**Crop phenotyping field robot: product brief**

**Who needs it and why**
- Plant breeders and seed firms measure thousands of plots by hand. They need a self-driving robot that straddles a crop row, images plants from above and shows the traits on the spot.

**Volume and cost**
- 30 a year.
- Factory cost at most €45,000, with all tooling written off over the first 30 robots.
- The maker is a general machine builder with sheet-metal, machining, welding and assembly shops. Outside suppliers offer castings, mouldings, extrusions, coatings, drives and electronics.

**Field**
- Beds up to 1.05 m wide; wheel alleys 1,600 mm apart, centre to centre.
- 1 m/s; climbs 10° on soft soil; stays put on 15° without power.
- All wheels stay on the ground with one on a 50 mm clod.
- Changes rows on the headland without turning round.

**Imaging**
- 20 kg sensor payload.
- Camera face at least 1.1 m above ground at its highest, with at least 350 mm of height adjustment.
- Outdoor touch screen of at least 27 inches for visitors.

**Storage and transport**
- Passes a shed door 2.1 m wide and 2.1 m high.
- Fits a trailer bed 2.0 m long.
- At most 350 kg with payload.

**Power and environment**
- 48 V, to suit existing chargers; 6 hours per charge.
- Outdoors, IP54, 0 to 40 °C, full sun.

**Safety**
- Emergency stops at the front, at the rear and by remote, to ISO 13850.
- Stops from full speed within 0.5 m on level ground.
- No moving part may trap a hand.

---

## What the field asks of the machine

I allow 240 kg for the robot and 20 kg for its payload: 260 kg, or 640 N a wheel. For shocks I take three times that, 1,900 N.

- **Climbing:** 260 × 9.81 × sin 10° = 443 N, plus rolling resistance of a tenth of the weight, 251 N. Together that is 694 N, or 22 N m on each 250 mm wheel.
- **Parking on 15°:** 660 N.
- **Sideways travel:** a wheel at its 50 N m peak pushes 400 N at the ground. The post's guide starts 1,212 mm higher, so the post sees about 500 N m.

## Passing the door decides the layout

With the cameras at 1,235 mm the robot stands 2,236 mm high, too high for the door. So the whole bridge comes down 400 mm, not just the sensors.

| Choice | Taken | Rejected, and why |
|---|---|---|
| Height | Bridge slides on two legs | Sensor head moving under a fixed bridge: 2,236 mm never passes a 2.1 m door |
| Turning | Four steered wheels, ±90° | Skid steering: scrub is 0.6 × 2,550 N × 0.655 m = 1,000 N m; the drives' rating gives 800 N × 0.8 m = 640 N m |
| Traction | Motor in each hub | Chain from the leg: it cannot follow a wheel through 180° |
| Lift | One motor a side, belted to two screws | One motor per screw: four drives to buy and keep in step, not two |
| Covers | Bent sheet | Mouldings: a tool set of, say, €60,000 adds €2,000 to each of 30 robots |

## Legs that stay straight

Each leg has a beam, three slotted posts, a top rail and two lift columns. The 40 × 60 posts have a section modulus of about 9,400 mm³ across the rows, so 500 N m gives 53 MPa. In the corner posts the cross holes lie on the middle line, where this bending is least. The screws bear on steel plates in the slots.

Legs and bridge frame are screwed together, because welding would pull the guides out of true. Each corner has a size 15 profile rail with two blocks. The blocks span 207 mm; with 400 mm of travel they need 607 mm, and the rail has 620. They stay fully on it at both ends.

## Raising the bridge

Taking 180 kg for bridge, batteries and payload, each side lifts 880 N; the drive is rated at 1,500 N. At 10 mm/s and 35% screw efficiency that rating needs 43 W from a 150 W gearmotor. Two Tr20×4 screws a side run in bronze nuts on the columns. The motor plate slides and floats, so one pull tightens both belts equally.

Pressure-sensitive edges lead the bridge's skirts down past the top rails.

## Four wheels that drive, steer and give

**Hub.** The hub is rated at 25 N m, against the 22 needed. Through a 24:1 planetary reducer at 90%, that takes 1.16 of the motor's 1.4 N m. The brake holds 1.3 × 24 = 31 N m; four hold 992 N. Two thin 100 × 125 bearings leave room for the motor, brake and encoder inside the axle drum.

**Steering.** The tyre rolls round the kingpin 140 mm away. Rolling takes 0.1 × 640 × 0.14 = 9 N m and patch scrub about 0.6 × 640 × 0.04 = 15 N m: 24 against 40 rated. At 45°/s, 40 N m is 31 W; after worm and planetary losses the motor gives about 80 of its 100 W. The gear lies in the 40 mm beam and leaves the post above free for cables. A worm of 5° lead holds only at rest, so the motor keeps the angle under way. A tolerance ring slips at 100 N m when a tyre is struck, so an encoder reads the kingpin itself.

A shock puts 1,900 N × 0.14 m = 266 N m on the one crossed roller bearing, and the drive's peak adds 400 N × 0.273 m = 109; it is good for 900 at rest.

**Suspension.** Equal wishbones give 15 mm up and 14.5 mm down. A 50 mm clod asks 12.5 mm of each wheel. At full bump a tyre turned under the beam still clears it by 12 mm.

## Thirty a year: stock, sheet and machining

The cost limit rules out dedicated moulds and dies.

| Pieces | Material | Process and what it asks |
|---|---|---|
| Fascias, skins, covers, roof, pod, arch, belly | aluminium 5052-H32, mostly 2 mm | Laser-cut, bent or rolled; reliefs where bends meet, edges broken 0.3 |
| Lift channels, small brackets, trays | 5052-H32 | Laser-cut, bent where needed |
| Posts, rails, columns, beams, cross tubes | aluminium 6063-T6 | Sawn from stock sections, drilled in jigs |
| Steering housings, heads, lugs, uprights, carriage plates | aluminium 6061-T6 | Milled; paired bores reamed in line |
| Rims, hub covers, spacers, bearing cups, sensor barrel | 6061-T6 | Turned; related seats in one chucking |
| Wishbones | aluminium 7075-T6 | Milled |
| Kingpins, stub axles | steel 42CrMo4 | Turned |
| Worms | steel 16MnCr5 | Turned, case-hardened, ground |
| Panes; cover sliders | PC; acetal | Laser-cut; turned |

I buy motors, reducers, brakes, bearings, worm wheels, rails, screws, belts, dampers, tyres, cameras and all electronics but the controller board.

## Power, stopping and cables

Two 48 V, 42 Ah packs hold 4.03 kWh. Six hours of surveying at 0.5 m/s, at 577 W, take 3.46. A safety relay opens two contactors in series, and the brakes then fall in. Stopping from 1 m/s takes 0.13 m under the brakes, plus 0.25 m for a quarter-second reaction.

Wheel cables rise through kingpin and post, steering cables through the middle post. Both reach the bridge by an energy chain of 75 mm bend radius. Slit grommets seal the cables' way into the cabinet.

The rear pane is 848 mm wide. Warmed by 40 K, its ends move 0.7 mm against the aluminium; 6.6 mm holes round M5 screws allow 0.8.

## Assembly and service

1. Build the legs, push in the corners with their steering gear, and hang the wheel modules.
2. Build and equip the bridge frame, and lower it between the posts.
3. Shim, dowel and screw the guide carriages; fit belts and cables.
4. Add hood, side covers, and the roof with its arch and side cameras.

Four screws release a wheel module, and its plug parts by itself. Eighteen screws and the plugs of seven leads free the roof and open the bay. A tyre changes with its hub shut.

## Check against the brief

- **Alleys and bed:** met; track 1,600 mm, passage 1,200 mm with the wheels straight.
- **Speed:** met; 458°/s at the wheel is 1 m/s.
- **Climb:** to be tested, for grip on soft soil and for the drives' heat; 22 of 25 N m at 260 kg become 24.6 at the 295 kg given under mass, still without the wheel guards.
- **Parking:** met; 660 of 992 N, or 750 at the 295 kg given under mass.
- **50 mm clod:** met; two wheels rise and two drop, so their strokes allow 2 × 29.5 = 59 mm, wherever the springs settle.
- **Row change:** met; all wheels turn ±90°.
- **Camera height:** met; 1,235 mm, with 400 mm of travel.
- **Payload:** met; the lifts carry it within their rating.
- **Screen:** met; 30 inches.
- **Door:** met, lowered; 1,836 mm high and 1,824 wide over the side antenna.
- **Trailer:** met; under 1,750 mm long at any steering angle.
- **Mass:** to be weighed. A tally of pieces gives about 275 kg, not 240. With payload that is 295 kg, still under 350, but the climb then takes almost all of the 25 N m. The wheel guards come on top: past 300 kg in all, the climb takes more than the drives' rating. At 350 kg it takes 29 N m. The motor could give 1.4 × 24 × 0.9 = 30, so either the hub's heat at that torque is worked out and its rating raised, or weight must come off.
- **48 V:** met. **Six hours:** to be tested at 0.5 m/s. A steady 1 m/s adds at least 255 N × 0.5 m/s = 128 W, and six hours then take 4.23 kWh, more than the packs hold. If the buyer needs that, the packs must grow.
- **IP54 and temperature:** to be tested.
- **Emergency stops:** met in layout; one in front, two behind, one by remote. For ISO 13850 the stop circuit's performance level has to be worked out, and the buttons need a yellow background, which isn't in the model yet.
- **Stopping distance:** 0.4 m by calculation; to be tested.
- **Hand traps:** missed at the wheels, where wishbones and steered tyres are open, and at the side antenna. As the bridge comes down, the antenna's bracket passes the left side cover's top edge within 10 mm, so it must move up to the roof, clear of a hand on the cover. Each wheel module needs a guard over wishbones and tyre that turns with it, and the leg needs a pressure-sensitive edge that stops the drives where a guard swings towards it; their room at the beam has to be worked out. At wheels and bridge, the edges' trip force and overtravel are to be tested.
- **Cost:** not costed; parts, work and tooling have to be added up against the €45,000 before release. Stock sections, bent sheet and bought drives serve it.

Trade-offs I accept:
- A steering motor is reached only by drawing its corner out of the beam.
- The arch hides near ground from the roof scanner, so that only maps. Two cameras, front and rear, watch for obstacles. Their view to the sides is unproven, and an attendant can look away, so one more camera looks down from a bracket on each side of the roof. By its angle of view it covers the ground to 2 m beside the wheels. The bracket holds it 90 mm above the roof, as a lower one would trap a hand on the side cover when the bridge comes down. Until the view to the sides is tested, sideways moves need the attendant as well.
- The lift's rubber buffers sit on a land only 2 mm wide. This one stays open: at the drive's 3,000 N peak each land presses the rubber with about 8 MPa, so the bearing cups need a narrower bore below the bearing.
- A wheel module hangs on four M8 screws, whose upper heads leave only 2.5 mm of plate beside them. M6 would keep the joint shut to an estimated 270 N m, and a shock takes 1,900 N × 0.138 m = 262. At 295 kg it takes 300, so that joint might open even without a side blow. M8 has 1.8 times the section and keeps it shut to about 490 N m. Joint and legs are to be tested for the shock at 295 kg and for a side blow.

To the buyer: the model that follows still has open wheels, with no pressure-sensitive edges on the legs beside them, and the side antenna's bracket where it passes the cover. That holds up its release, as a hand could be caught.

design.py (build123d, millimetres) builds the pieces and their assembly, and ends with product, the parts list, where each made piece names the folder of its shop programs. Part 1 of 6:

FILE: design.py
"""Crop phenotyping field robot: a bridge with cameras that rides on two lifting legs over a crop row.

x runs across the rows, -y is forward (the screen's side), z is up. The left leg is the right leg turned half round.
"""
import math
from collections import defaultdict

from build123d import *


X, Y, Z = Vector(1, 0, 0), Vector(0, 1, 0), Vector(0, 0, 1)
BOTH = (-1, 1)
ON_BASE = (Align.CENTER, Align.CENTER, Align.MIN)


def ring_of(circle, angles, z=0):
    """Places on a bolt circle of that diameter about the z axis."""
    return [(circle / 2 * math.cos(math.radians(a)), circle / 2 * math.sin(math.radians(a)), z) for a in angles]


def corners(x, y, z=0):
    return [(sx * x, sy * y, z) for sx in BOTH for sy in BOTH]


# ---- Screws and sheet
PITCH = {3: 0.5, 4: 0.7, 5: 0.8, 6: 1, 8: 1.25, 10: 1.5, 12: 1, 22: 1, 30: 1.5}
CLEARANCE = {3: 3.4, 4: 4.5, 5: 5.5, 6: 6.6, 8: 9}
COUNTERBORE = {4: 8, 5: 10, 6: 11, 8: 15}
COUNTERSINK = {3: 6.72, 4: 8.96, 5: 11.2}  # ISO 10642
HEAD_SINK = 6.5
CLINCH_HOLE = 6.4  # self-clinching nut M5
GROMMET_HOLE = 32
LEAD_IN = 0.5
EDGE_BREAK = 0.3  # on the cut edges of panels and plates that a hand meets
SHEET, BEND_R = 2, 2
BEND = SHEET + BEND_R
SHIM = 2  # chosen from 1 to 3 thick at assembly
FOAM_W, FOAM_T, FOAM_GAP = 24, 3, 2  # sealing strip, squeezed by a third

# ---- Main sizes
BELLY_Z, BRIDGE_H = 1350, 482
FRONT_X, SIDE_X, FACE_Y, BEVEL_Y = 685, 718, 690, 80
LEG_X, POST_Y = 660, 655
STROKE = 400
STEER_RANGE = 90

# ---- Hood; heights count from the belly's underside
ROOF_Z = BRIDGE_H - SHEET
WALL_TOP = ROOF_Z - FOAM_GAP
WINDOW_X, WINDOW_Z = (383, 628), (125, 233)
PANE_LAP, PANE_TAPE = 8, 1
REAR_WINDOW_X, REAR_WINDOW_Z, PANE_HOLE = 400, (240, 450), 6.6  # the holes let the pane grow with heat
FOOT_X, FOOT_W = 628, 28
FOOT_SCREWS_X, FOOT_SCREW_Y = (-540, -180, 180, 540), 18
SKIN_DROP, SKIN_FLANGE_Y, SKIN_NUTS_Y = 25, 500, (-400, 0, 400)
SLOT_Y, SLOT_W, SLIDER_Z = 465, 24, -6
SLOT_TOP, BACKING_LAP, SLIDER_PIN = SLIDER_Z + STROKE + 2, 8, (12, 6)
SKIN_SCREW_Z, SKIN_THREAD, SKIN_SHIM = 40, 13, (30, 90)
SCREEN_LEAD, FRONT_STOP_LEAD, FRONT_STOP_Y = (160, 180), (280, 130), -28
PANEL_Z, STOP_X, ISOLATOR_X, CHARGE_X, RELEASE_X = 75, 500, 300, -300, -160
PANEL_HOLE, ISOLATOR_HOLE, ISOLATOR_SCREWS = 22.3, 40, 30  # 22 mm controls to IEC 60947-5-1
ROOF_SCREW_X, RIB_X, RIB, RIB_L = 400, 240, 20, 1040
GUARD_X, GUARD_H = (515, 650), 35
ROOF_ANTENNA, GNSS_AT, ANTENNA_HOLE = (564, -32), (400, 420), 12.5
SIDE_ANTENNA_X, SIDE_ANTENNA_OUT, SIDE_ANTENNA_Z = -696, 34, 141
SIDE_ANTENNA_LEAD = (-520, SIDE_ANTENNA_Z + 30)
BRACKET_T, BRACKET_W, BRACKET_REACH, BRACKET_FOOT, BRACKET_DEPTH, BRACKET_LEG = 4, 44, 82, 56, 58, 40
BRACKET_SCREWS = (BRACKET_REACH + 22, BRACKET_REACH + 44)

# ---- Screen pod
POD_W, POD_H, POD_OUT, POD_Z, POD_TILT, POD_RETURN = 766, 472, 105, 231, 4, 28
POD_SCREWS_X, POD_SCREW_IN = (-300, 0, 300), 18
BEZEL, GLASS, MONITOR = (716, 403, 8), (676, 364, 2), (670, 356, 45)
MONITOR_SCREWS, MONITOR_HOLE = [(x, s * 191) for x in (-280, 0, 280) for s in BOTH], 5

# ---- Obstacle cameras: one looks down from the pod, one from the belly's rear end, and one from each side of the roof
OBSTACLE_CAMERA, OBSTACLE_NOSE, OBSTACLE_SCREW = (80, 36, 30), 24, 28
FRONT_EYE_Y, REAR_EYE_Y, FRONT_EYE_LEAD = 42, 610, 9
SIDE_EYE_AT, SIDE_EYE_X, SIDE_EYE_LEAD = (690, 200), 60, (672, 200)
SIDE_ARM, SIDE_ARM_FOOT = (80, 90, 92), 26  # reach, width and height: with the bridge down, 100 are left for a hand over the side cover

# ---- Camera arch; its origin is the foot of its front face
ARCH_Y, ARCH_W, ARCH_H, ARCH_D, ARCH_R = -432, 540, 365, 232, 90
RECESS_W, RECESS_H, RECESS_D, RECESS_R = 332, 308, 38, 55
ARCH_SLOT_Y, ARCH_SLOT_W, ARCH_SLOT_Z = 120, 12, (40, 240)
ARCH_SCREWS = [(s * 200, y) for s in BOTH for y in (65, 205)]
ARCH_HATCH, ARCH_HATCH_Y = (300, 140), 140
BALL_D, BALL_Y, BALL_Z, LENS_D, BALL_HOLE = 190, 52, 183, 98, 200
BALL_PAN, BALL_TILT, PAN_RANGE, TILT_RANGE = -5, 8, 25, 20
BALL_SCREWS = 30
LIDAR_Y, LIDAR_SCREWS, LIDAR_HOLE = 186, 24, 12

# ---- Bridge frame
BEARER_X, BEARER_W, BEARER_H = (150, 470), 20, 25
DECK = SHEET + BEARER_H
CROSS_Y, CROSS_W, CROSS_X = 547, 40, 683
LOWER_CROSS_H, UPPER_CROSS_H = 60, 40  # the posts' and the columns' profiles
LOWER_CROSS_Z, UPPER_CROSS_Z = DECK + LOWER_CROSS_H / 2, WALL_TOP - UPPER_CROSS_H / 2
BEARER_L = 2 * CROSS_Y + CROSS_W
BELLY_SCREWS_Y, DRAIN_AT, DRAIN_D = (-440, 0, 440), (560, 610), 8
ACCESS_HOLE = 13
GUIDE_W, GUIDE_D, GUIDE_L, GUIDE_GROOVE, GROOVE_PLAY = 30, 50, 628, 2, 0.15  # the widest bought rail or block goes in
GUIDE_X, GUIDE_Z = CROSS_X + GUIDE_W / 2, WALL_TOP - GUIDE_L / 2
RAIL_X, RAIL_L, RAIL_SIZE, RAIL_PITCH, RAIL_SINK = 692.5, 620, 15, 60, 5.3  # HGR15 profile rail
RAIL_SCREWS = [k * RAIL_PITCH for k in range(-5, 6)]
BLOCK_W, BLOCK_L, BLOCK_H, BLOCK_HOLES, BLOCK_THREAD = 34, 61, 28, 13, 5  # HGH15CA block
SKIN_GAP = SIDE_X - SHEET - CROSS_X - GUIDE_W  # the welded hood may be 2 out on each side
SKIRT_X, SKIRT_H, COLUMN_ROOM = 634, 140, 3
EDGE_W, EDGE_GRIP, EDGE_DROP, EDGE_L = 8, 10, 12, (320, 640)  # a safety edge on each skirt comes down ahead of the guide uprights
CHEEK_Y, CHEEK_FOOT, CHEEK_FOOT_L, CHEEK_SCREW_X = (385, 682), 24, 60, 618

# ---- Legs
PROFILE_W, PROFILE_D, PORT_X, PORT_Y, PORT_D = 40, 60, 13.5, 23, 5
SLOT_LIP, SLOT_PLATE, KEY_HOLE = 3, (16, 13, 5), 11  # a screw across a profile bears on a steel plate in the slot, and is reached through the far wall
PLATE_SEAT = SLOT_LIP + SLOT_PLATE[2]
END_BLOCK_T, END_BLOCK_SCREW = 20, 20
BEAM_Z, BEAM_W, BEAM_H, BEAM_WALL = 278, 120, 40, 3  # 12 clear of a tyre under it at full bump
BEAM_TOP = BEAM_Z + BEAM_H
POST_L, TOP_RAIL_Z = 1100, 940
TOP_RAIL_L = 2 * (POST_Y - END_BLOCK_T) - PROFILE_D
MIDDLE_POST_L = TOP_RAIL_Z - PROFILE_D / 2 - END_BLOCK_T - BEAM_TOP
CABLE_HOLE, LOOP_Y, LOOP_SLOT = 16, 400, 68
COLUMN, COLUMN_Y, COLUMN_L, COLUMN_BORE, COLUMN_PORT, COLUMN_TIE = 40, 345, 1031, 27.4, 14.5, 8.5
COLUMN_X = LEG_X - (PROFILE_W + COLUMN) / 2
CARRIAGE_Z, CARRIAGE_L, CARRIAGE_T, CARRIAGE_EAR, BLOCK_Z = 1315, 206, 25, 11.5, 73
CARRIAGE_X, CARRIAGE_LEAD_IN, CARRIAGE_SCREWS_Z = (-20, 28, 51.5), 1.5, (-66, -24, 24, 66)
CARRIAGE_DOWEL, CARRIAGE_DOWEL_HOLE, CARRIAGE_DOWEL_Z, CARRIAGE_DOWEL_DEPTH = (10, 28), 9.97, 92, 13
COVER_Z, COVER_H, COVER_IN, COVER_FRONT_X, COVER_X, COVER_Y = 770, 648, 625, 691, 726, 702
BOSS_D, BOSS_THREAD, BOSS_L = 20, 13.5, COVER_Y - SHEET - POST_Y - PROFILE_D / 2
LONG_BOSS_L, LONG_BOSS_Z = COVER_X - SHEET - LEG_X - PROFILE_W / 2, 810
COVER_SCREWS_Z = (800, 880)

# ---- Energy chain: it stands on the top rail and comes down to the belly
CHAIN_X, CHAIN_Y, CHAIN, CHAIN_ROOM = 683, (280, 430), (38, 20), (30, 15)
CHAIN_R, CHAIN_FOOT, CHAIN_HEAD = (CHAIN_Y[1] - CHAIN_Y[0]) / 2, 1050, BELLY_Z + 110
CHAIN_LINK, CHAIN_PAD, CHAIN_SCREW_X, CHAIN_BRACKET_T, CHAIN_BRACKET_FOOT = 30, 4, 10, 3, 36
CHAIN_FACE = CHAIN[1] / 2 + CHAIN_PAD
CHAIN_ARM_X, CHAIN_ARM_SCREWS_X, CHAIN_BRACKET_SCREW = (596, 630), (604, 622), 24

# ---- Lift drive
CHANNEL_X, CHANNEL_T, CHANNEL_H = (506, 660), 4, 56
CHANNEL_TOP = WALL_TOP - UPPER_CROSS_H
BELT_CENTRES, PULLEY_TEETH, BELT_PITCH, BELT_W = 350, 24, 5, 9
PULLEY_D = PULLEY_TEETH * BELT_PITCH / math.pi - 1.14
PULLEY_L, PULLEY_HUB = 33, 10
BELT_TRACKS = (PULLEY_HUB + 2, PULLEY_HUB + 3 + BELT_W)
LIFT_MOTOR_X = COLUMN_X - math.sqrt(BELT_CENTRES ** 2 - COLUMN_Y ** 2)
LIFT_PILOT, LIFT_MOTOR_CIRCLE, CUP_CIRCLE, PULLEY_HOLE = 40, 52, 44, 26
CUP_HOLE, CHANNEL_SCREWS_X = 6.6, (535, 600)  # each cup is tightened where its screw stands
LIFT_PLATE, LIFT_PLATE_SCREWS = (64, 116, 6), [(x, s * 48, 0) for x in (-16, 24) for s in BOTH]
# Drawn inward with 35 N, the motor floats along y until both belts are equally tight, and is then clamped; their centres go from 348.2 to 352.6
BELT_SLIDE, BELT_FLOAT, MOTOR_WINDOW = (-14, 12), 1.5, 26
DIAGONALS = (45, 135, 225, 315)
LIFT_BEARING, CUP_D, CUP_LIP = (12, 32, 15.9), 56, 3.1
CUP_H = LIFT_BEARING[2] + CUP_LIP
SCREW_D, SCREW_LEAD, NUT_FLANGE, NUT_L = 20, 4, 6, 30
NUT_Z = BEAM_TOP + COLUMN_L
WEB_Z = BELLY_Z + CHANNEL_TOP - CHANNEL_T
BUFFER_H = WEB_Z - CUP_H - NUT_Z - NUT_FLANGE - STROKE
SCREW_L = WEB_Z - (NUT_Z - NUT_L)
WASHER_D, WASHER_T = 26, 3
SWITCH_DROP = 40

# ---- Steering; heights count from the beam's underside
NOSE, NECK, SPIGOT_END = 85, 60, 105
BEAM_L = 2 * (POST_Y - NECK)
SPIGOT_X, SPIGOT_Z = (-55.5, 22), (BEAM_WALL, BEAM_H - BEAM_WALL - SHIM)  # it lies on the tube's floor, 1.5 clear of its side
SPIGOT_SCREWS_BELOW, SPIGOT_SCREWS_ABOVE = [(x, y) for x in (-42, 8) for y in (72, 95)], [(x, 95) for x in (-42, 8)]
SLEW_BEARING, SLEW_Z, SLEW_BOSS_D, SLEW_BOSS_Z = (60, 90, 13), -11, 117, -12  # RB6013: 900 N m at rest
SLEW_TOP = SLEW_Z + SLEW_BEARING[2]
SLEW_LAND, SLEW_RELIEF = 80, 1  # housing and clamp ring touch the outer ring only
GEAR_ROOM_D, GEAR_ROOM_H, BUTTON_SINK = 70, 32, 3.5
MODULE, WORM_TEETH, WORM_D, WORM_X, WORM_L, BACKLASH = 2, 29, 22.4, 40, 32, 0.2  # the 40 mm worm set of GB/T 10085
WORM_LEAD, WORM_Z, WORM_WHEEL_D, WORM_WHEEL_W = math.pi * MODULE, BEAM_H / 2, 64, 16
WORM_BEARING, WORM_SHOULDERS, WORM_SHAFT_D, WORM_SEAL = (12, 28, 8), (-24, 36), 16, (10, 16, 4)
COUPLING_D, COUPLING_L, COUPLING_HUB, COUPLING_BORE, COUPLING_FLAT, TENON = 25, 32, 11, 8, 3.5, (6, 3)  # Oldham coupling
COUPLING_Y, SET_SCREW_L = SPIGOT_END - 1 - COUPLING_L, 8
WORM_END, RETAINER_Y = WORM_SHOULDERS[0] - WORM_BEARING[2], WORM_SHOULDERS[1] + WORM_BEARING[2]
RETAINER_D, RETAINER_L, RETAINER_NOSE, RETAINER_THREAD, BEARING_RELIEF = 30, 15, 5, 12, 22  # M30x1.5
MOTOR_PLATE_X, MOTOR_PLATE_H, MOTOR_PLATE_T, MOTOR_PLATE_SCREWS = (-31, 15), 31, 12, [(-25, s * 9, 0) for s in BOTH]
STEER_PILOT, STEER_MOTOR_CIRCLE, STEER_MOTOR_L = 16, 26, 125
CLAMP_Z, CLAMP_GAP, CLAMP_CIRCLE, CLAMP_ANGLES = -21, 0.3, 102, (0, 45, 90, 135, 180, 225, 275, 315)  # one hole off the pattern clocks the ring
STOP_R, STOP_GROOVE, STOP_ARC, STOP_PIN_X, STOP_PIN = 41, (7, 4.5), 108, 8, (6, 18)
STOP_PIN_Y = math.sqrt(STOP_R ** 2 - STOP_PIN_X ** 2)
JOURNAL, CLIP_GROOVE, SLIP_RING_T = 40, (37.5, 1.85), 1  # DIN 471 circlip and tolerance ring
KINGPIN_BORE, KINGPIN_CIRCLE, KINGPIN_FLANGE, KINGPIN_PILOT = 16, 44, 6, 25
KINGPIN_NECK, NECK_RING, NECK_GROOVE = 20, 1.5, (22.4, 2)  # an O-ring 20 x 1.5 shuts the gear room's roof
KINGPIN_ANGLES, KINGPIN_DOWEL = (30, 90, 150, 210, 270, 330), ring_of(KINGPIN_CIRCLE, [180], SLEW_Z)[0]
WORM_WHEEL_Z = WORM_Z - WORM_WHEEL_W / 2
ANGLE_ROOM_D, ANGLE_ROOM_TOP, ANGLE_HEAD_T, ANGLE_LEAD_D, ANGLE_LEAD_Z, ANGLE_GROOVE = 38, 37, 3, 6.5, 29, 10  # for the kingpin's encoder
HEAD_X, HEAD_D, HEAD_TOP, HEAD_BOTTOM = (2, 58), 68, -22, -46
HEAD_SCREWS = [(s * y, z) for y, z in ((52, -33), (74, -15)) for s in BOTH]  # two rows of M8 hold the hanger plate, the upper in the head's raised ends
HEAD_SCREW_SINK = 8.5
HEAD_END_Y, HEAD_END_TOP = 62, -5
HEAD_REGISTER = 4.5
SOCKET_L, SOCKET_FLANGE, PLUG_D, PLUG_L, PLUG_NOSE = 20, (20, 3), 14, 30, (10, 10)  # the hub motor's connector under the head
PLUG_Z, PLUG_EAR, PLUG_SCREW_Y, PLUG_SCREW_Z = HEAD_BOTTOM - SOCKET_FLANGE[1], (7, 32, 12), 12, -66

# ---- Suspension; x counts outward from the kingpin
AXLE_Z = 125
HANGER_T, HANGER_BOTTOM, HANGER_HEEL, HANGER_TAIL = 20, 102 - BEAM_Z, 100, (150, 175 - BEAM_Z)
HANGER_GROOVE = (16, 10)
ARM_REACH, ARM_DROP, ARM_GAP, ARM_T, ARM_Y, ARM_WEB = 72, 21, 60, 16, (30.1, 39.9), (14, 25, 8)
ARM_L, ARM_ANGLE = math.hypot(ARM_REACH, ARM_DROP), math.degrees(math.atan2(ARM_DROP, ARM_REACH))
BUMP, DROOP = 12, 12  # 30 at the wheel, so that all four stand with one on a 60 mm clod
PIN_D, BUSH_D, BUSH_L = 8, 10, 10
PIVOT_X, LOWER_PIN = 18, -24
PIVOT_Z = AXLE_Z + LOWER_PIN + ARM_DROP
SHOCK_EYE = (8, 99)  # from the lower wishbone's pivot
LUG_Y, LUG_R, LUG_SCREWS = (17, 29), 8.5, (25, 82)
LUG_BRIDGE = (43, 69)
LUG_BACK, LUG_TOP = HEAD_X[0] - PIVOT_X, BEAM_Z + HEAD_BOTTOM - PIVOT_Z
LUG_PINS = [(0, 0), (0, ARM_GAP), SHOCK_EYE]
UPRIGHT_T, UPRIGHT_FORK, UPRIGHT_DOWEL_DEPTH = 20, 25, 7
UPRIGHT_X = PIVOT_X + ARM_REACH

# ---- Wheel; z counts outward from the tyre's middle
WHEEL_X = 140
TYRE_D, TYRE_W, TREAD_BARS = 2 * AXLE_Z, 76, 18
RIM_D, SEAT_D, SEAT_W, HUB_APEX = 170, 160, 54, 37
BEAD_W, DRIVE_LUG, DRIVE_CIRCLE, DRIVE_ANGLES = SEAT_W + 3, 12, 162, range(30, 360, 60)  # the flanges squeeze the bead, and six lugs drive it
AXLE_FLANGE, AXLE_PILOT, AXLE_PILOT_L, AXLE_BORE, GLAND = UPRIGHT_X + UPRIGHT_T / 2 - WHEEL_X, 20, 8, 10.5, (12, 1.5, 8, 22)  # M12x1.5 gland
AXLE_SCREWS, AXLE_DOWEL, AXLE_FLANGE_D, AXLE_FLANGE_T = (19, 9), 20, 120, 7
AXLE_FLOOR, LEAD_SLOT = AXLE_FLANGE + AXLE_FLANGE_T, (10, 36, 4)
HUB_BEARING, INNER_BEARING_Z, OUTER_BEARING_Z, SEAL = (100, 125, 13), -25, -2, (105, 120, 7)  # 61820-2RS
HUB_SEAT_D, AXLE_END = HUB_BEARING[1] - 0.02, OUTER_BEARING_Z + HUB_BEARING[2]  # N7, as the outer rings turn
STATOR_D, STATOR_BORE, STACK_Z, END_TURNS, ROTOR_BORE = 85, 60, (-16, -3), 7, 52
BRAKE_D, BRAKE_L, BRAKE_BORE, BRAKE_DISC, BRAKE_CIRCLE, BRAKE_ANGLES = 56, 14, 14, (40, -23.5, -21), 48, (0, 120, 240)
BRAKE_HUB, BRAKE_HUB_D, BRAKE_HUB_Z = 16, 21, (-26, -18)
ROTOR_BEARING, ROTOR_BEARING_Z, ROTOR_SHAFT_D, ROTOR_FLAT, ROTOR_ENDS, MAGNET = (12, 24, 10), 4, 10, 4, (-27.5, 26.5), (6, 3)
SHIELD_Z, SHIELD_CIRCLE, RIM_CIRCLE, RIM_ANGLES = (7, 15), 92.5, 148, range(0, 360, 60)
REDUCER_RATIO, REDUCER_D, REDUCER_Z, REDUCER_LOBE, SUN_D = 24, 100, (17, 30), 10, 18
CARRIER_D, CARRIER_CIRCLE, CARRIER_Z = 76, 62, ROTOR_BEARING_Z + ROTOR_BEARING[2]
COVER_SPIGOT_D, RIM_FLANGE_T, DOME_D, RIM_FLOOR = 136, 5, 132, REDUCER_Z[1] + 0.5

# ---- Sensors under the belly; heights count from the belly's underside
BARREL_D, BARREL_WALL, BARREL_DROP, CAMERA_PLATE_T = 186, 8, 115, 6
BARREL_L, BARREL_CIRCLE, BARREL_ANGLES = BARREL_DROP + DECK - CAMERA_PLATE_T, BARREL_D - BARREL_WALL, (0, 90, 180, 270)
CAMERAS, CAMERA_NOSE, CAMERA_SCREW = corners(31, 31), 36, 18
SENSOR_PLATE, SENSOR_SCREW_Y = (324, 270, 4), 95
BOX, BOX_H, BOX_FOOT, BOX_LEAD_Z = 260, 340, 32, 130
LIGHT_FRAME, LIGHT_FRAME_W, LIGHT_FRAME_H, LIGHT_DROP = 664, 50, 18, 68
LIGHT_BAR, LIGHT_SLOT, LIGHT_SCREW = (520, 26, 12), (470, 18), 248
LIGHT_Y = (LIGHT_FRAME - LIGHT_FRAME_W) / 2
LIGHT_SIDE = LIGHT_FRAME - 2 * (BEND + SHEET)  # leaves a relief where two bends meet
LIGHT_HANGER_X, LIGHT_HANGER_W, LIGHT_HANGER_FOOT, LIGHT_PIVOT_Z, LIGHT_HANGER_SCREW = 296, 64, 28, 11, (20, 18)
LIGHT_LEAD = (-30, -262)

# ---- Electrics
BATTERY, BATTERY_AT, BATTERY_EAR_Y = (276, 500, 110), (sum(BEARER_X) / 2, 80), 235
CABINET_Y, CABINET, CABINET_PLATE, CABINET_SCREW_Y = -410, (900, 216, 76), (964, 222, 4), 80
CABINET_LID_Z, LID_W, LID_LIP, GASKET = 80, 230, 38, (8, 6)  # the walls squeeze the foam by a third
ENTRY_Z, ENTRY_HOLE = 14, {3: 12, 5: 12, 6: 12, 7: 16, 10: 16}
ENTRIES = {"rear left wheel": (-400, 7), "rear left steering": (-370, 6), "front left steering": (-295, 6), "front left wheel": (-265, 7), "brake release": (-240, 5),
           "left lift": (-205, 7), "left switch": (-185, 3), "right lift": (-165, 7), "right switch": (-145, 3),
           "CAN": (-90, 5), "lights": (-30, 5), "24 V": (55, 6), "battery": (115, 10),
           "left stop": (168, 5), "right stop": (184, 5), "front stop": (200, 5), "remote stop": (216, 5), "safety edges": (245, 3),
           "front right wheel": (265, 7), "front right steering": (295, 6), "rear right steering": (370, 6), "rear right wheel": (400, 7)}
# Each unit: its size, and the places of its copies on its plate
DRIVER = (97, 130, 31), [(x, -25) for x in (-385, -280, -175, 280, 385)]
DRIVER_SOCKET, DRIVER_SOCKET_AT = (20, 14, 8), (25, 48)  # on its top, each in and out: power at the front, brake release in the middle, CAN at the rear
CONVERTER = (63, 130, 33), [(55, -25)]
CONTACTOR = (42, 42, 45), [(125, -60), (190, -60)]
FUSE = (26, 54, 24), [(111, 35)]
RESISTOR = (40, 16, 16), [(-10, -84)]
PRECHARGE = (20, 40, 30), [(136, 30)]
RELAY = (70, 60, 35), [(192, 22)]
COMPUTER = (220, 130, 75), [(0, 0)]
ROUTER = (110, 90, 40), [(225, 0)]
RECEIVER = (90, 90, 35), [(355, 0)]
REMOTE = (50, 90, 35), [(437, 0)]
EAR, EAR_T = 6, 3
BOARD, BOARD_AT, BOARD_HOLES, BOARD_LIFT = (110, 90, 1.6), (-55, -15), (50, 40), 10
SUPPLY_PLUG_Y, BUS_PLUG, COIL_PLUGS, STOP_PLUGS_X, PLUG_H = -5, (-46, 12), [(12, -38), (32, -38)], (-17, -1), 10
TRAY_Y, TRAY_X, TRAY_D, TRAY_T, TRAY_SCREW_Y = 435, (-165, 485), 170, 4, 60
CLAMP_AT, CLAMP_SCREW_Y, CABLE_Z = (585, 290), 24, DECK + CABINET_PLATE[2] + ENTRY_Z


def ear_holes(unit, z):
    size, spots = unit
    return [(x, y + s * (size[1] / 2 + EAR), z) for x, y in spots for s in BOTH]


# ======================================================================== features

def holes(mouths, way, d, depth):
    with Locations(*[Plane(Vector(mouth), z_dir=way) for mouth in mouths]):
        Cylinder(d / 2, depth, align=ON_BASE, mode=Mode.SUBTRACT)


def tapped(mouths, way, d, depth):
    """Blind threads; the core hole runs two pitches further."""
    holes(mouths, way, d, depth)
    holes(mouths, way, d - PITCH[d], depth + 2 * PITCH[d])


def counterbored(mouths, way, d, sink, depth):
    holes(mouths, way, CLEARANCE[d], depth)
    holes(mouths, way, COUNTERBORE[d], sink)


def coned(mouths, way, wide, narrow):
    """A 90 degree countersink or lead-in."""
    with Locations(*[Plane(Vector(mouth), z_dir=way) for mouth in mouths]):
        Cone(wide / 2, narrow / 2, (wide - narrow) / 2, align=ON_BASE, mode=Mode.SUBTRACT)


def countersunk(mouths, way, d, depth):
    holes(mouths, way, CLEARANCE[d], depth)
    coned(mouths, way, COUNTERSINK[d], CLEARANCE[d])


def seats(mouths, way, d, depth):
    """Bores that fit, with their lead-in."""
    holes(mouths, way, d, depth)
    coned(mouths, way, d + 2 * LEAD_IN, d)


def slab(xs, ys, zs, mode=Mode.ADD):
    with Locations((sum(xs) / 2, sum(ys) / 2, sum(zs) / 2)):
        Box(abs(xs[1] - xs[0]), abs(ys[1] - ys[0]), abs(zs[1] - zs[0]), mode=mode)


def rod(d, zs, at=(0, 0), mode=Mode.ADD):
    with Locations((*at, min(zs))):
        Cylinder(d / 2, abs(zs[1] - zs[0]), align=ON_BASE, mode=mode)


def span(size):
    return -size / 2, size / 2


def broken(profile):
    """The corners of a profile, with each (r, z, c) chamfered by c."""
    points = []
    for before, here, after in zip([profile[-1], *profile], profile, [*profile[1:], profile[0]]):
        corner = Vector(here[:2])
        cut = [corner + (Vector(other[:2]) - corner).normalized() * here[2] for other in (before, after)] if len(here) > 2 else [corner]
        points += [(p.X, p.Y) for p in cut]
    return points


def turned(profile, mode=Mode.ADD):
    """Revolves a profile of (r, z) or (r, z, chamfer) about z."""
    with BuildSketch(Plane.XZ, mode=Mode.PRIVATE) as section:
        Polygon(*broken(profile), align=None)
    revolve(section.sketch, Axis.Z, mode=mode)


def tube_profile(bore, outside, z0, z1, edge=LEAD_IN):
    return [(bore / 2, z0, edge), (outside / 2, z0, edge), (outside / 2, z1, edge), (bore / 2, z1, edge)]


def folded(points, thickness=SHEET, radius=BEND_R):
    """The section of bent sheet: the points run along one face, and the metal lies to their left."""
    line = [Vector(p) for p in points]
    ways = [(b - a).normalized() for a, b in zip(line, line[1:])]
    lefts = [Vector(-w.Y, w.X) for w in ways]
    other = [p + (m + n) * (thickness / (1 + m.dot(n))) for p, m, n in zip(line, [lefts[0], *lefts], [*lefts, lefts[-1]])]
    with BuildSketch(mode=Mode.PRIVATE) as section:
        Polygon(*line, *other[::-1], align=None)
        for k in range(1, len(line) - 1):
            outer, inner = (line[k], other[k]) if ways[k - 1].cross(ways[k]).Z > 0 else (other[k], line[k])
            fillet(section.vertices().sort_by_distance(outer)[0], radius + thickness)
            fillet(section.vertices().sort_by_distance(inner)[0], radius)
    return section.sketch


def break_edges(part, size):
    """Chamfers the outline and the openings of a sheet on both its sides, over the bends too. With size 0 it stays as the laser leaves it."""
    if size:
        owners = defaultdict(list)
        for face in part.faces():
            for edge in face.edges():
                owners[edge].append(face)
        sides, cut = [face for face in part.faces() if face.area > SHEET * face.outer_wire().length], []
        for face in sides:
            for edge in face.edges():
                other = owners[edge][owners[edge][0] == face]
                if other.normal_at(edge @ 0.5).dot(face.normal_at(edge @ 0.5)) < 0.99:
                    cut += [] if edge.is_closed else [edge]
                elif other not in sides:
                    sides.append(other)
        chamfer(cut, size)


def along_x(sketch, xs, mode=Mode.ADD):
    """Extrudes a sketch drawn in (y, z)."""
    extrude(Plane.YZ.offset(xs[0]) * sketch, xs[1] - xs[0], dir=X, mode=mode)


def along_y(sketch, ys, mode=Mode.ADD):
    """Extrudes a sketch drawn in (x, z)."""
    extrude(Plane.XZ.offset(-ys[0]) * sketch, ys[1] - ys[0], dir=Y, mode=mode)


def along_z(sketch, zs, mode=Mode.ADD):
    extrude(Plane.XY.offset(zs[0]) * sketch, zs[1] - zs[0], dir=Z, mode=mode)


def outline(points, radius=0):
    with BuildSketch(mode=Mode.PRIVATE) as shape:
        Polygon(*points, align=None)
        if radius:
            fillet(shape.vertices(), radius)
    return shape.sketch


def panel(xs, ys, radius=0):
    return outline([(xs[0], ys[0]), (xs[1], ys[0]), (xs[1], ys[1]), (xs[0], ys[1])], radius)


def slot(start, end, width):
    with BuildSketch(mode=Mode.PRIVATE) as shape:
        SlotCenterPoint((Vector(start) + Vector(end)) / 2, end, width)
    return shape.sketch


def box_tube(w, h, wall):
    with BuildSketch(mode=Mode.PRIVATE) as section:
        Rectangle(w, h)
        Rectangle(w - 2 * wall, h - 2 * wall, mode=Mode.SUBTRACT)
    return section.sketch


def arched(width, height, radius):
    with BuildSketch(mode=Mode.PRIVATE) as shape:
        Rectangle(width, height, align=(Align.CENTER, Align.MIN))
        fillet(shape.vertices().group_by(Axis.Y)[-1], radius)
    return shape.sketch


# ======================================================================== hood, pod and arch

def fascia_blank():
    """An end wall of the hood, its outer face at y = 0, with a flange each for the belly and the roof."""
    along_x(folded([(FOOT_W, WALL_TOP), (0, WALL_TOP), (0, SHEET), (FOOT_W, SHEET)]), (-FOOT_X, FOOT_X))
    for s in BOTH:
        slab((s * (FOOT_X + SHEET), s * FRONT_X), (0, SHEET), (SHEET, WALL_TOP))
        slab((s * FOOT_X, s * (FOOT_X + SHEET)), (0, SHEET), (SHEET + BEND + SHEET, WALL_TOP - BEND - SHEET))
    holes([(x, FOOT_SCREW_Y, SHEET) for x in FOOT_SCREWS_X], Z, CLINCH_HOLE, WALL_TOP)


def pod_corner(s):
    """(y, z) of the pod's upper (1) or lower (-1) front edge, and where its wall meets the fascia."""
    tilt = math.radians(POD_TILT)
    y, z = -POD_OUT - s * POD_H / 2 * math.sin(tilt), POD_Z + s * POD_H / 2 * math.cos(tilt)
    return (y, z), (0, z - y * math.tan(tilt))


POD_FACE = Pos(0, -POD_OUT, POD_Z) * Rot(POD_TILT, 0, 0)
POD_SCREWS = [(x, 0, pod_corner(s)[1][1] - s * POD_SCREW_IN) for x in POD_SCREWS_X for s in BOTH]


def front_window(rim=0):
    return panel(span(WINDOW_X[1] - WINDOW_X[0] + 2 * rim), (WINDOW_Z[0] - rim, WINDOW_Z[1] + rim), 2)


def make_front_fascia(edge=EDGE_BREAK):
    with BuildPart() as part:
        fascia_blank()
        for s in BOTH:
            along_y(Pos(s * sum(WINDOW_X) / 2, 0) * front_window(), (0, SHEET), Mode.SUBTRACT)
        holes(POD_SCREWS, Y, CLEARANCE[6], SHEET)
        holes([(SCREEN_LEAD[0], 0, SCREEN_LEAD[1])], Y, GROMMET_HOLE, SHEET)
        holes([(FRONT_STOP_LEAD[0], 0, FRONT_STOP_LEAD[1])], Y, ENTRY_HOLE[5], SHEET)
        break_edges(part, edge)
    return part.part


def make_front_pane():
    """Bonded behind a window, it keeps rain and hands from the lift screws"""
    with BuildPart() as part:
        along_y(front_window(PANE_LAP), (0, SHEET))
    return part.part


def rear_window(rim=0, radius=20):
    return panel(span(2 * (REAR_WINDOW_X + rim)), (REAR_WINDOW_Z[0] - rim, REAR_WINDOW_Z[1] + rim), radius)


PANE_SCREW_X = REAR_WINDOW_X + FOAM_W / 2
PANE_SCREWS = ([(k * PANE_SCREW_X / 2, 0, z + s * FOAM_W / 2) for k in range(-2, 3) for s, z in zip(BOTH, REAR_WINDOW_Z)]
               + [(s * PANE_SCREW_X, 0, sum(REAR_WINDOW_Z) / 2) for s in BOTH])


def make_rear_fascia(edge=EDGE_BREAK):
    """Drawn like the front one and turned half round, so that its x runs the other way"""
    with BuildPart() as part:
        fascia_blank()
        along_y(rear_window(), (0, SHEET), Mode.SUBTRACT)
        holes([(-x, 0, PANEL_Z) for x in (-STOP_X, STOP_X, CHARGE_X, RELEASE_X)], Y, PANEL_HOLE, SHEET)
        holes([(-ISOLATOR_X, 0, PANEL_Z)], Y, ISOLATOR_HOLE, SHEET)
        holes([(-ISOLATOR_X + s * ISOLATOR_SCREWS, 0, PANEL_Z) for s in BOTH], Y, CLEARANCE[5], SHEET)
        holes([(-SIDE_ANTENNA_X - x, 0, SIDE_ANTENNA_Z) for x in BRACKET_SCREWS] + PANE_SCREWS, Y, CLINCH_HOLE, SHEET)
        holes([(-SIDE_ANTENNA_LEAD[0], 0, SIDE_ANTENNA_LEAD[1])], Y, ENTRY_HOLE[3], SHEET)
        break_edges(part, edge)
    return part.part


def make_rear_pane():
    """Shuts the bay to rain and hands, and lets the daylight through"""
    with BuildPart() as part:
        along_y(rear_window(FOAM_W, 8), (0, SHEET))
        holes(PANE_SCREWS, Y, PANE_HOLE, SHEET)
    return part.part


def make_side_skin(edge=EDGE_BREAK):
    """Its outer face is at x = 0; the cover's sliders run in its two slots."""
    bevel, end, side = FRONT_X - SIDE_X, FACE_Y - SHEET, FACE_Y - BEVEL_Y
    with BuildPart() as part:
        along_z(folded([(bevel, -end), (0, -side), (0, side), (bevel, end)]), (-SKIN_DROP, WALL_TOP))
        slab((-SHEET, 0), span(2 * (SKIN_FLANGE_Y + SHEET)), (WALL_TOP - BEND - SHEET, WALL_TOP), Mode.SUBTRACT)
        along_y(folded([(0, WALL_TOP - FOOT_W), (0, WALL_TOP), (-FOOT_W, WALL_TOP)]), span(2 * SKIN_FLANGE_Y))
        holes([(-FOOT_SCREW_Y, y, WALL_TOP) for y in SKIN_NUTS_Y], -Z, CLINCH_HOLE, SHEET)
        for s in BOTH:
            along_x(slot((s * SLOT_Y, -2 * SKIN_DROP), (s * SLOT_Y, SLOT_TOP), SLOT_W), (-SHEET, 0), Mode.SUBTRACT)
        holes([(0, s * CROSS_Y, SKIN_SCREW_Z) for s in BOTH], -X, CLEARANCE[6], SHEET)
        break_edges(part, edge)
    return part.part


def make_skin_shim():
    """Chosen from 1 to 5 thick, and pushed up between skin and guide upright once the hood is down; z = 0 is the screw"""
    width, length = SKIN_SHIM
    with BuildPart() as part:
        along_x(panel(span(width), (width / 2 - length, width / 2), 3), (-SKIN_GAP, 0))
        along_x(slot((0, 0), (0, width), CLEARANCE[6]), (-SKIN_GAP, 0), Mode.SUBTRACT)
    return part.part


def make_slot_backing():
    """Makes a skin's slot a blind groove, too shallow for a finger; x = 0 lies on the skin."""
    with BuildPart() as part:
        along_x(panel(span(SLOT_W + 2 * BACKING_LAP), (-SKIN_DROP, SLOT_TOP + SLOT_W / 2 + BACKING_LAP), 3), (-SHEET, 0))
    return part.part


ROOF_SCREWS = (corners(ROOF_SCREW_X, CROSS_Y - COLUMN_TIE) + [(x, s * (FACE_Y - FOOT_SCREW_Y), 0) for x in FOOT_SCREWS_X for s in BOTH]
               + [(s * (SIDE_X - FOOT_SCREW_Y), y, 0) for y in SKIN_NUTS_Y for s in BOTH])


def roof_outline(inset=0):
    half = [(FRONT_X - inset, inset - FACE_Y), (SIDE_X - inset, BEVEL_Y - FACE_Y), (SIDE_X - inset, FACE_Y - BEVEL_Y), (FRONT_X - inset, FACE_Y - inset)]
    return outline(half + [(-x, -y) for x, y in half])


def make_roof(edge=EDGE_BREAK):
    """It comes off with the arch on it, and so opens the belts, the cabinet, the cameras and the batteries."""
    with BuildPart() as part:
        along_z(roof_outline(), (0, SHEET))
        holes(ROOF_SCREWS + [(x, ARCH_Y + y, 0) for x, y in ARCH_SCREWS], Z, CLEARANCE[6], SHEET)
        holes([(*ROOF_ANTENNA, 0)] + [(s * GNSS_AT[0], GNSS_AT[1], 0) for s in BOTH], Z, ANTENNA_HOLE, SHEET)
        holes([(0, ARCH_Y + ARCH_HATCH_Y, 0)], Z, GROMMET_HOLE, SHEET)
        holes([(s * SIDE_EYE_LEAD[0], s * SIDE_EYE_LEAD[1], 0) for s in BOTH], Z, ENTRY_HOLE[5], SHEET)
        break_edges(part, edge)
    return part.part


def make_roof_rib():
    with BuildPart() as part:
        along_y(outline([(0, 0), (RIB, 0), (RIB, SHEET), (SHEET, SHEET), (SHEET, RIB), (0, RIB)]), span(RIB_L))
    return part.part


def make_belt_guard():
    """Two hang from the roof over each lift channel, and leave too little for a finger beside the belts"""
    with BuildPart() as part:
        slab((0, SHEET), span(RIB_L), (-GUARD_H, 0))
    return part.part


FRONT_EYE, REAR_EYE = POD_FACE * Pos(0, FRONT_EYE_Y, SHEET - POD_H / 2), Pos(0, REAR_EYE_Y, SHEET)
SIDE_EYE = Pos(SIDE_EYE_X, 0, SIDE_ARM[2]) * Rot(0, 0, 90)  # on its bracket
OBSTACLE_THREADS = [(s * OBSTACLE_SCREW, 0, 0) for s in BOTH]


def obstacle_camera_holes(eye):
    down = -Plane(eye).z_dir
    holes([eye.position], down, OBSTACLE_NOSE + 0.5, SHEET)
    holes([(eye * Pos(at)).position for at in OBSTACLE_THREADS], down, CLEARANCE[4], SHEET)


def make_screen_pod(edge=EDGE_BREAK):
    """A tray that leans forward; its origin is on the fascia, at the belly's underside. The welds that shut its corners aren't drawn"""
    (top, top_root), (bottom, bottom_root) = pod_corner(1), pod_corner(-1)
    half, deep = POD_W / 2, 2 * POD_OUT
    with BuildPart() as part:
        sides = folded([(-half, deep), (-half, 0), (half, 0), (half, deep)])
        extrude(POD_FACE * sides, POD_H / 2 - BEND - SHEET, both=True)  # leaves a relief where two bends meet
        with Locations(*[POD_FACE * Pos(s * (half - SHEET / 2), deep / 2 + BEND, 0) for s in BOTH]):
            Box(SHEET, deep - SHEET, POD_H)
        split(bisect_by=Plane.XZ, keep=Keep.TOP)
        along_x(folded([(0, top_root[1] - POD_RETURN), top_root, top, bottom, bottom_root, (0, bottom_root[1] + POD_RETURN)]), span(POD_W - 2 * BEND))
        with Locations(POD_FACE):
            Box(MONITOR[0] + 2, 3 * SHEET, MONITOR[1] + 2, mode=Mode.SUBTRACT)
        holes([(POD_FACE * Pos(x, 0, z)).position for x, z in MONITOR_SCREWS], Plane(POD_FACE).y_dir, MONITOR_HOLE, SHEET)
        holes(POD_SCREWS, -Y, CLINCH_HOLE, SHEET)
        holes([(half, FRONT_STOP_Y, PANEL_Z)], -X, PANEL_HOLE, SHEET)
        obstacle_camera_holes(FRONT_EYE)
        break_edges(part, edge)
    return part.part


def make_arch_front(edge=EDGE_BREAK):
    with BuildPart() as part:
        along_y(arched(ARCH_W, ARCH_H, ARCH_R), (0, SHEET))
        along_y(arched(RECESS_W, RECESS_H, RECESS_R), (0, SHEET), Mode.SUBTRACT)
        break_edges(part, edge)
    return part.part


def make_arch_band(edge=EDGE_BREAK):
    half = ARCH_W / 2
    with BuildPart() as part:
        along_y(folded([(half, 0), (half, ARCH_H), (-half, ARCH_H), (-half, 0)], radius=ARCH_R - SHEET), (SHEET, ARCH_D - SHEET))
        along_x(slot(*[(ARCH_SLOT_Y, z) for z in ARCH_SLOT_Z], ARCH_SLOT_W), (-half, half), Mode.SUBTRACT)
        holes([(0, LIDAR_Y, ARCH_H)], -Z, LIDAR_HOLE, SHEET)
        holes([(s * LIDAR_SCREWS, LIDAR_Y, ARCH_H) for s in BOTH], -Z, CLEARANCE[4], SHEET)
        break_edges(part, edge)
    return part.part


def make_arch_backing():
    """The floor of the groove in each side of the arch; x = 0 lies on the band."""
    with BuildPart() as part:
        along_x(slot(*[(0, z) for z in ARCH_SLOT_Z], ARCH_SLOT_W + 2 * BACKING_LAP), (-SHEET, 0))
    return part.part


def make_arch_rear(edge=EDGE_BREAK):
    with BuildPart() as part:
        along_y(arched(ARCH_W, ARCH_H, ARCH_R), (0, SHEET))
        holes([(x, 0, BALL_Z + z) for x, z, _ in corners(BALL_SCREWS, BALL_SCREWS)], Y, CLEARANCE[5], SHEET)
        break_edges(part, edge)
    return part.part


def make_recess_liner():
    half = RECESS_W / 2
    with BuildPart() as part:
        along_y(folded([(-half, 0), (-half, RECESS_H), (half, RECESS_H), (half, 0)], radius=RECESS_R), (SHEET, RECESS_D))
    return part.part


def make_recess_back():
    with BuildPart() as part:
        along_y(arched(RECESS_W + 2 * SHEET, RECESS_H + SHEET, RECESS_R + SHEET), (0, SHEET))
        holes([(0, 0, BALL_Z)], Y, BALL_HOLE, SHEET)
    return part.part


def make_arch_floor():
    with BuildPart() as part:
        slab(span(ARCH_W - 2 * SHEET), (RECESS_D + SHEET, ARCH_D - SHEET), (0, SHEET))
        along_z(Pos(0, ARCH_HATCH_Y) * panel(span(ARCH_HATCH[0]), span(ARCH_HATCH[1]), 10), (0, SHEET), Mode.SUBTRACT)
        holes([(x, y, 0) for x, y in ARCH_SCREWS], Z, CLINCH_HOLE, SHEET)
    return part.part


def make_antenna_bracket():
    """Reaches round the side cover's rear corner; y = 0 lies on the rear fascia"""
    path = [(BRACKET_REACH + BRACKET_FOOT, BRACKET_T), (BRACKET_REACH + BRACKET_T, BRACKET_T), (BRACKET_REACH + BRACKET_T, BRACKET_DEPTH), (0, BRACKET_DEPTH), (0, BRACKET_DEPTH - BRACKET_LEG)]
    with BuildPart() as part:
        along_z(folded(path, BRACKET_T, BRACKET_T + 1), span(BRACKET_W))
        holes([(x, 0, 0) for x in BRACKET_SCREWS], Y, CLEARANCE[5], BRACKET_T)
        holes([(0, SIDE_ANTENNA_OUT, 0)], X, ANTENNA_HOLE, BRACKET_T)
    return part.part


def make_side_camera_bracket():
    """Stands on the roof and holds an obstacle camera out past the side cover; +x is outward"""
    reach, width, height = SIDE_ARM
    with BuildPart() as part:
        along_y(folded([(reach, height), (0, height), (0, 0), (SIDE_ARM_FOOT, 0)]), span(width))
        along_z(panel((-20, reach), span(width), 10), (0, height), Mode.INTERSECT)
        obstacle_camera_holes(SIDE_EYE)
    return part.part


# ======================================================================== bridge frame

LIGHT_HANGER_SCREWS = [(x + s * LIGHT_HANGER_SCREW[0], y, 0) for x, y, _ in corners(LIGHT_HANGER_X, LIGHT_FRAME / 2 + LIGHT_HANGER_SCREW[1]) for s in BOTH]
CLAMP_SCREWS = [(side * CLAMP_AT[0], side * CLAMP_AT[1] + s * CLAMP_SCREW_Y, 0) for side in BOTH for s in BOTH]
CHAIN_ARM_Y = CHAIN_Y[0] - CHAIN_FACE
CHAIN_ARM_SCREWS = [(side * x, side * (CHAIN_ARM_Y - CHAIN_BRACKET_SCREW), 0) for side in BOTH for x in CHAIN_ARM_SCREWS_X]
ALL_BEARERS_X = [s * x for s in BOTH for x in BEARER_X]


def make_belly(edge=EDGE_BREAK):
    """The bay's floor, with a skirt down each side that is notched for the lift columns."""
    with BuildPart() as part:
        along_y(folded([(SKIRT_X, -SKIRT_H), (SKIRT_X, SHEET), (-SKIRT_X, SHEET), (-SKIRT_X, -SKIRT_H)]), (-FACE_Y, FACE_Y))
        with Locations(*corners(COLUMN_X, COLUMN_Y)):
            Box(COLUMN + 2 * COLUMN_ROOM, COLUMN + 2 * COLUMN_ROOM, 2 * SKIRT_H, mode=Mode.SUBTRACT)
        holes([(0, 0, 0)], Z, BARREL_D + 2, SHEET)
        holes([(*LIGHT_LEAD, 0)], Z, ENTRY_HOLE[5], SHEET)
        obstacle_camera_holes(REAR_EYE)
        holes([(x, y, 0) for x in ALL_BEARERS_X for y in BELLY_SCREWS_Y] + CLAMP_SCREWS + CHAIN_ARM_SCREWS, Z, CLEARANCE[5], SHEET)
        holes(corners(*DRAIN_AT), Z, DRAIN_D, SHEET)
        holes([(x, s * (FACE_Y - FOOT_SCREW_Y), 0) for x in FOOT_SCREWS_X for s in BOTH], Z, CLEARANCE[6], SHEET)
        holes(LIGHT_HANGER_SCREWS, Z, CLINCH_HOLE, SHEET)
        break_edges(part, edge)
    return part.part


BEARER_M5 = [y + s * half for y, half in ((CABINET_Y, CABINET_SCREW_Y), (TRAY_Y, TRAY_SCREW_Y), (0, SENSOR_SCREW_Y)) for s in BOTH]
BEARER_M6 = [s * CROSS_Y for s in BOTH] + [BATTERY_AT[1] + s * BATTERY_EAR_Y for s in BOTH]


def make_bearer():
    with BuildPart() as part:
        slab(span(BEARER_W), span(BEARER_L), (0, BEARER_H))
        tapped([(0, y, BEARER_H) for y in BEARER_M6], -Z, 6, 18)
        tapped([(0, y, BEARER_H) for y in BEARER_M5], -Z, 5, 14)
        tapped([(0, y, 0) for y in BELLY_SCREWS_Y], Z, 5, 14)
    return part.part


# The frame is screwed together, so that no weld pulls the guides out of true or cracks at the portal's knees.
PORT_THREAD, TIE_THREAD = 20, 13

LOWER_CROSS_SEATS = [(x, 0, PLATE_SEAT - LOWER_CROSS_H / 2) for x in ALL_BEARERS_X]
LOWER_CROSS_THREADS = [(s * CHEEK_SCREW_X, -PORT_X, LOWER_CROSS_H / 2) for s in BOTH]


def cross_ports(x, y, z):
    return [(x, a, b) for a, b, _ in corners(y, z)]


def make_lower_cross_tube():
    """-y points to the middle of the bay"""
    with BuildPart() as part:
        along_x(profile_section(), (-CROSS_X, CROSS_X))
        for s in BOTH:
            holes(cross_ports(s * CROSS_X, PORT_X, PORT_Y), X * -s, 6, PORT_THREAD)
        holes(LOWER_CROSS_SEATS, Z, KEY_HOLE, LOWER_CROSS_H)
        holes(LOWER_CROSS_THREADS, -Z, 5, TIE_THREAD + 2)
    return part.part


UPPER_CROSS_ROOF = [(s * ROOF_SCREW_X, -COLUMN_TIE, UPPER_CROSS_H / 2) for s in BOTH]
UPPER_CROSS_CHANNEL = [(s * x, -COLUMN_TIE, -UPPER_CROSS_H / 2) for s in BOTH for x in CHANNEL_SCREWS_X]


def make_upper_cross_tube():
    """-y points to the middle of the bay"""
    with BuildPart() as part:
        along_x(column_section(), (-CROSS_X, CROSS_X))
        for s in BOTH:
            holes(cross_ports(s * CROSS_X, COLUMN_PORT, COLUMN_PORT), X * -s, 5, PORT_THREAD)
        holes(UPPER_CROSS_ROOF, -Z, 5, TIE_THREAD)
        holes(UPPER_CROSS_CHANNEL, Z, 5, TIE_THREAD)
    return part.part


GUIDE_ENDS, RAIL_SEAT = (WALL_TOP - GUIDE_L, WALL_TOP), GUIDE_D / 2 - GUIDE_GROOVE
GUIDE_RAIL_THREADS = [(RAIL_X - GUIDE_X, RAIL_SEAT, GUIDE_Z + z) for z in RAIL_SCREWS]
GUIDE_LOWER_SCREWS = [(x, y, LOWER_CROSS_Z + z) for x, y, z in cross_ports(GUIDE_W / 2, PORT_X, PORT_Y)]
GUIDE_UPPER_SCREWS = [(x, y, UPPER_CROSS_Z + z) for x, y, z in cross_ports(GUIDE_W / 2 - HEAD_SINK, COLUMN_PORT, COLUMN_PORT)]
GUIDE_SKIN_THREAD, GUIDE_STOP_THREAD, GUIDE_EYE_THREAD = (GUIDE_W / 2, 0, SKIN_SCREW_Z), (8, GUIDE_D / 2, GUIDE_ENDS[0] + 5.5), (-HEAD_SINK / 2, 0, WALL_TOP)


def make_guide_upright():
    """For the rear right and front left corners; z = 0 is the belly's underside. Its milled groove seats a profile rail and takes the side load"""
    with BuildPart() as part:
        slab(span(GUIDE_W), span(GUIDE_D), GUIDE_ENDS)
        slab([RAIL_X - GUIDE_X + x for x in span(RAIL_SIZE + GROOVE_PLAY)], (RAIL_SEAT, GUIDE_D / 2), GUIDE_ENDS, Mode.SUBTRACT)
        slab((GUIDE_W / 2 - HEAD_SINK, GUIDE_W / 2), span(GUIDE_D), (CHANNEL_TOP, WALL_TOP), Mode.SUBTRACT)
        tapped(GUIDE_RAIL_THREADS, -Y, 4, 12)
        counterbored(GUIDE_LOWER_SCREWS, -X, 6, HEAD_SINK, GUIDE_W)
        holes(GUIDE_UPPER_SCREWS, -X, CLEARANCE[5], GUIDE_W)
        tapped([GUIDE_SKIN_THREAD], -X, 5, SKIN_THREAD)
        tapped([GUIDE_STOP_THREAD], -Y, 4, 17)  # a screw here keeps the blocks on the rail
        tapped([GUIDE_EYE_THREAD], -Z, 10, 20)  # for an eye bolt, to hoist the bridge by
    return part.part


def make_mirrored_guide_upright():
    """For the front right and rear left corners"""
    upright = make_guide_upright()
    with BuildPart() as part:
        add(mirror(upright, Plane.XZ, mode=Mode.PRIVATE))
    return part.part


CHANNEL_SCREWS = [(x - COLUMN_X, s * (CROSS_Y - COLUMN_TIE), -CHANNEL_T) for x in CHANNEL_SCREWS_X for s in BOTH]


def make_lift_channel():
    """Carries one side's lift motor and both screw bearings; its origin is on the web, between the screws"""
    inner, outer = (x - COLUMN_X for x in CHANNEL_X)
    motor = LIFT_MOTOR_X - COLUMN_X
    with BuildPart() as part:
        along_y(folded([(outer, -CHANNEL_H), (outer, 0), (inner, 0), (inner, -CHANNEL_H)], CHANNEL_T, CHANNEL_T + 1), span(BEARER_L))
        holes([(0, s * COLUMN_Y, 0) for s in BOTH], -Z, PULLEY_HOLE, CHANNEL_T)
        along_z(panel([motor + s * MOTOR_WINDOW + x for s, x in zip(BOTH, BELT_SLIDE)], span(2 * MOTOR_WINDOW), 6), (-CHANNEL_T, 0), Mode.SUBTRACT)
        holes([(x, s * COLUMN_Y + y, 0) for s in BOTH for x, y, _ in ring_of(CUP_CIRCLE, DIAGONALS)], -Z, CUP_HOLE, CHANNEL_T)
        holes(CHANNEL_SCREWS, Z, CUP_HOLE, CHANNEL_T)
        for x, y, _ in LIFT_PLATE_SCREWS:
            along_z(slot(*[(motor + x + shift, y) for shift in BELT_SLIDE], CLEARANCE[5] + 2 * BELT_FLOAT), (-CHANNEL_T, 0), Mode.SUBTRACT)
        holes([(outer, -COLUMN_Y, -SWITCH_DROP)], -X, 8.4, CHANNEL_T)
    return part.part


def make_lift_motor_plate():
    """Slides under the channel's web"""
    with BuildPart() as part:
        along_z(panel(span(LIFT_PLATE[0]), span(LIFT_PLATE[1]), 5), (0, LIFT_PLATE[2]))
        holes([(0, 0, 0)], Z, LIFT_PILOT + 0.3, LIFT_PLATE[2])
        holes(ring_of(LIFT_MOTOR_CIRCLE, DIAGONALS), Z, CLEARANCE[5], LIFT_PLATE[2])
        holes(LIFT_PLATE_SCREWS, Z, 5, LIFT_PLATE[2])
    return part.part
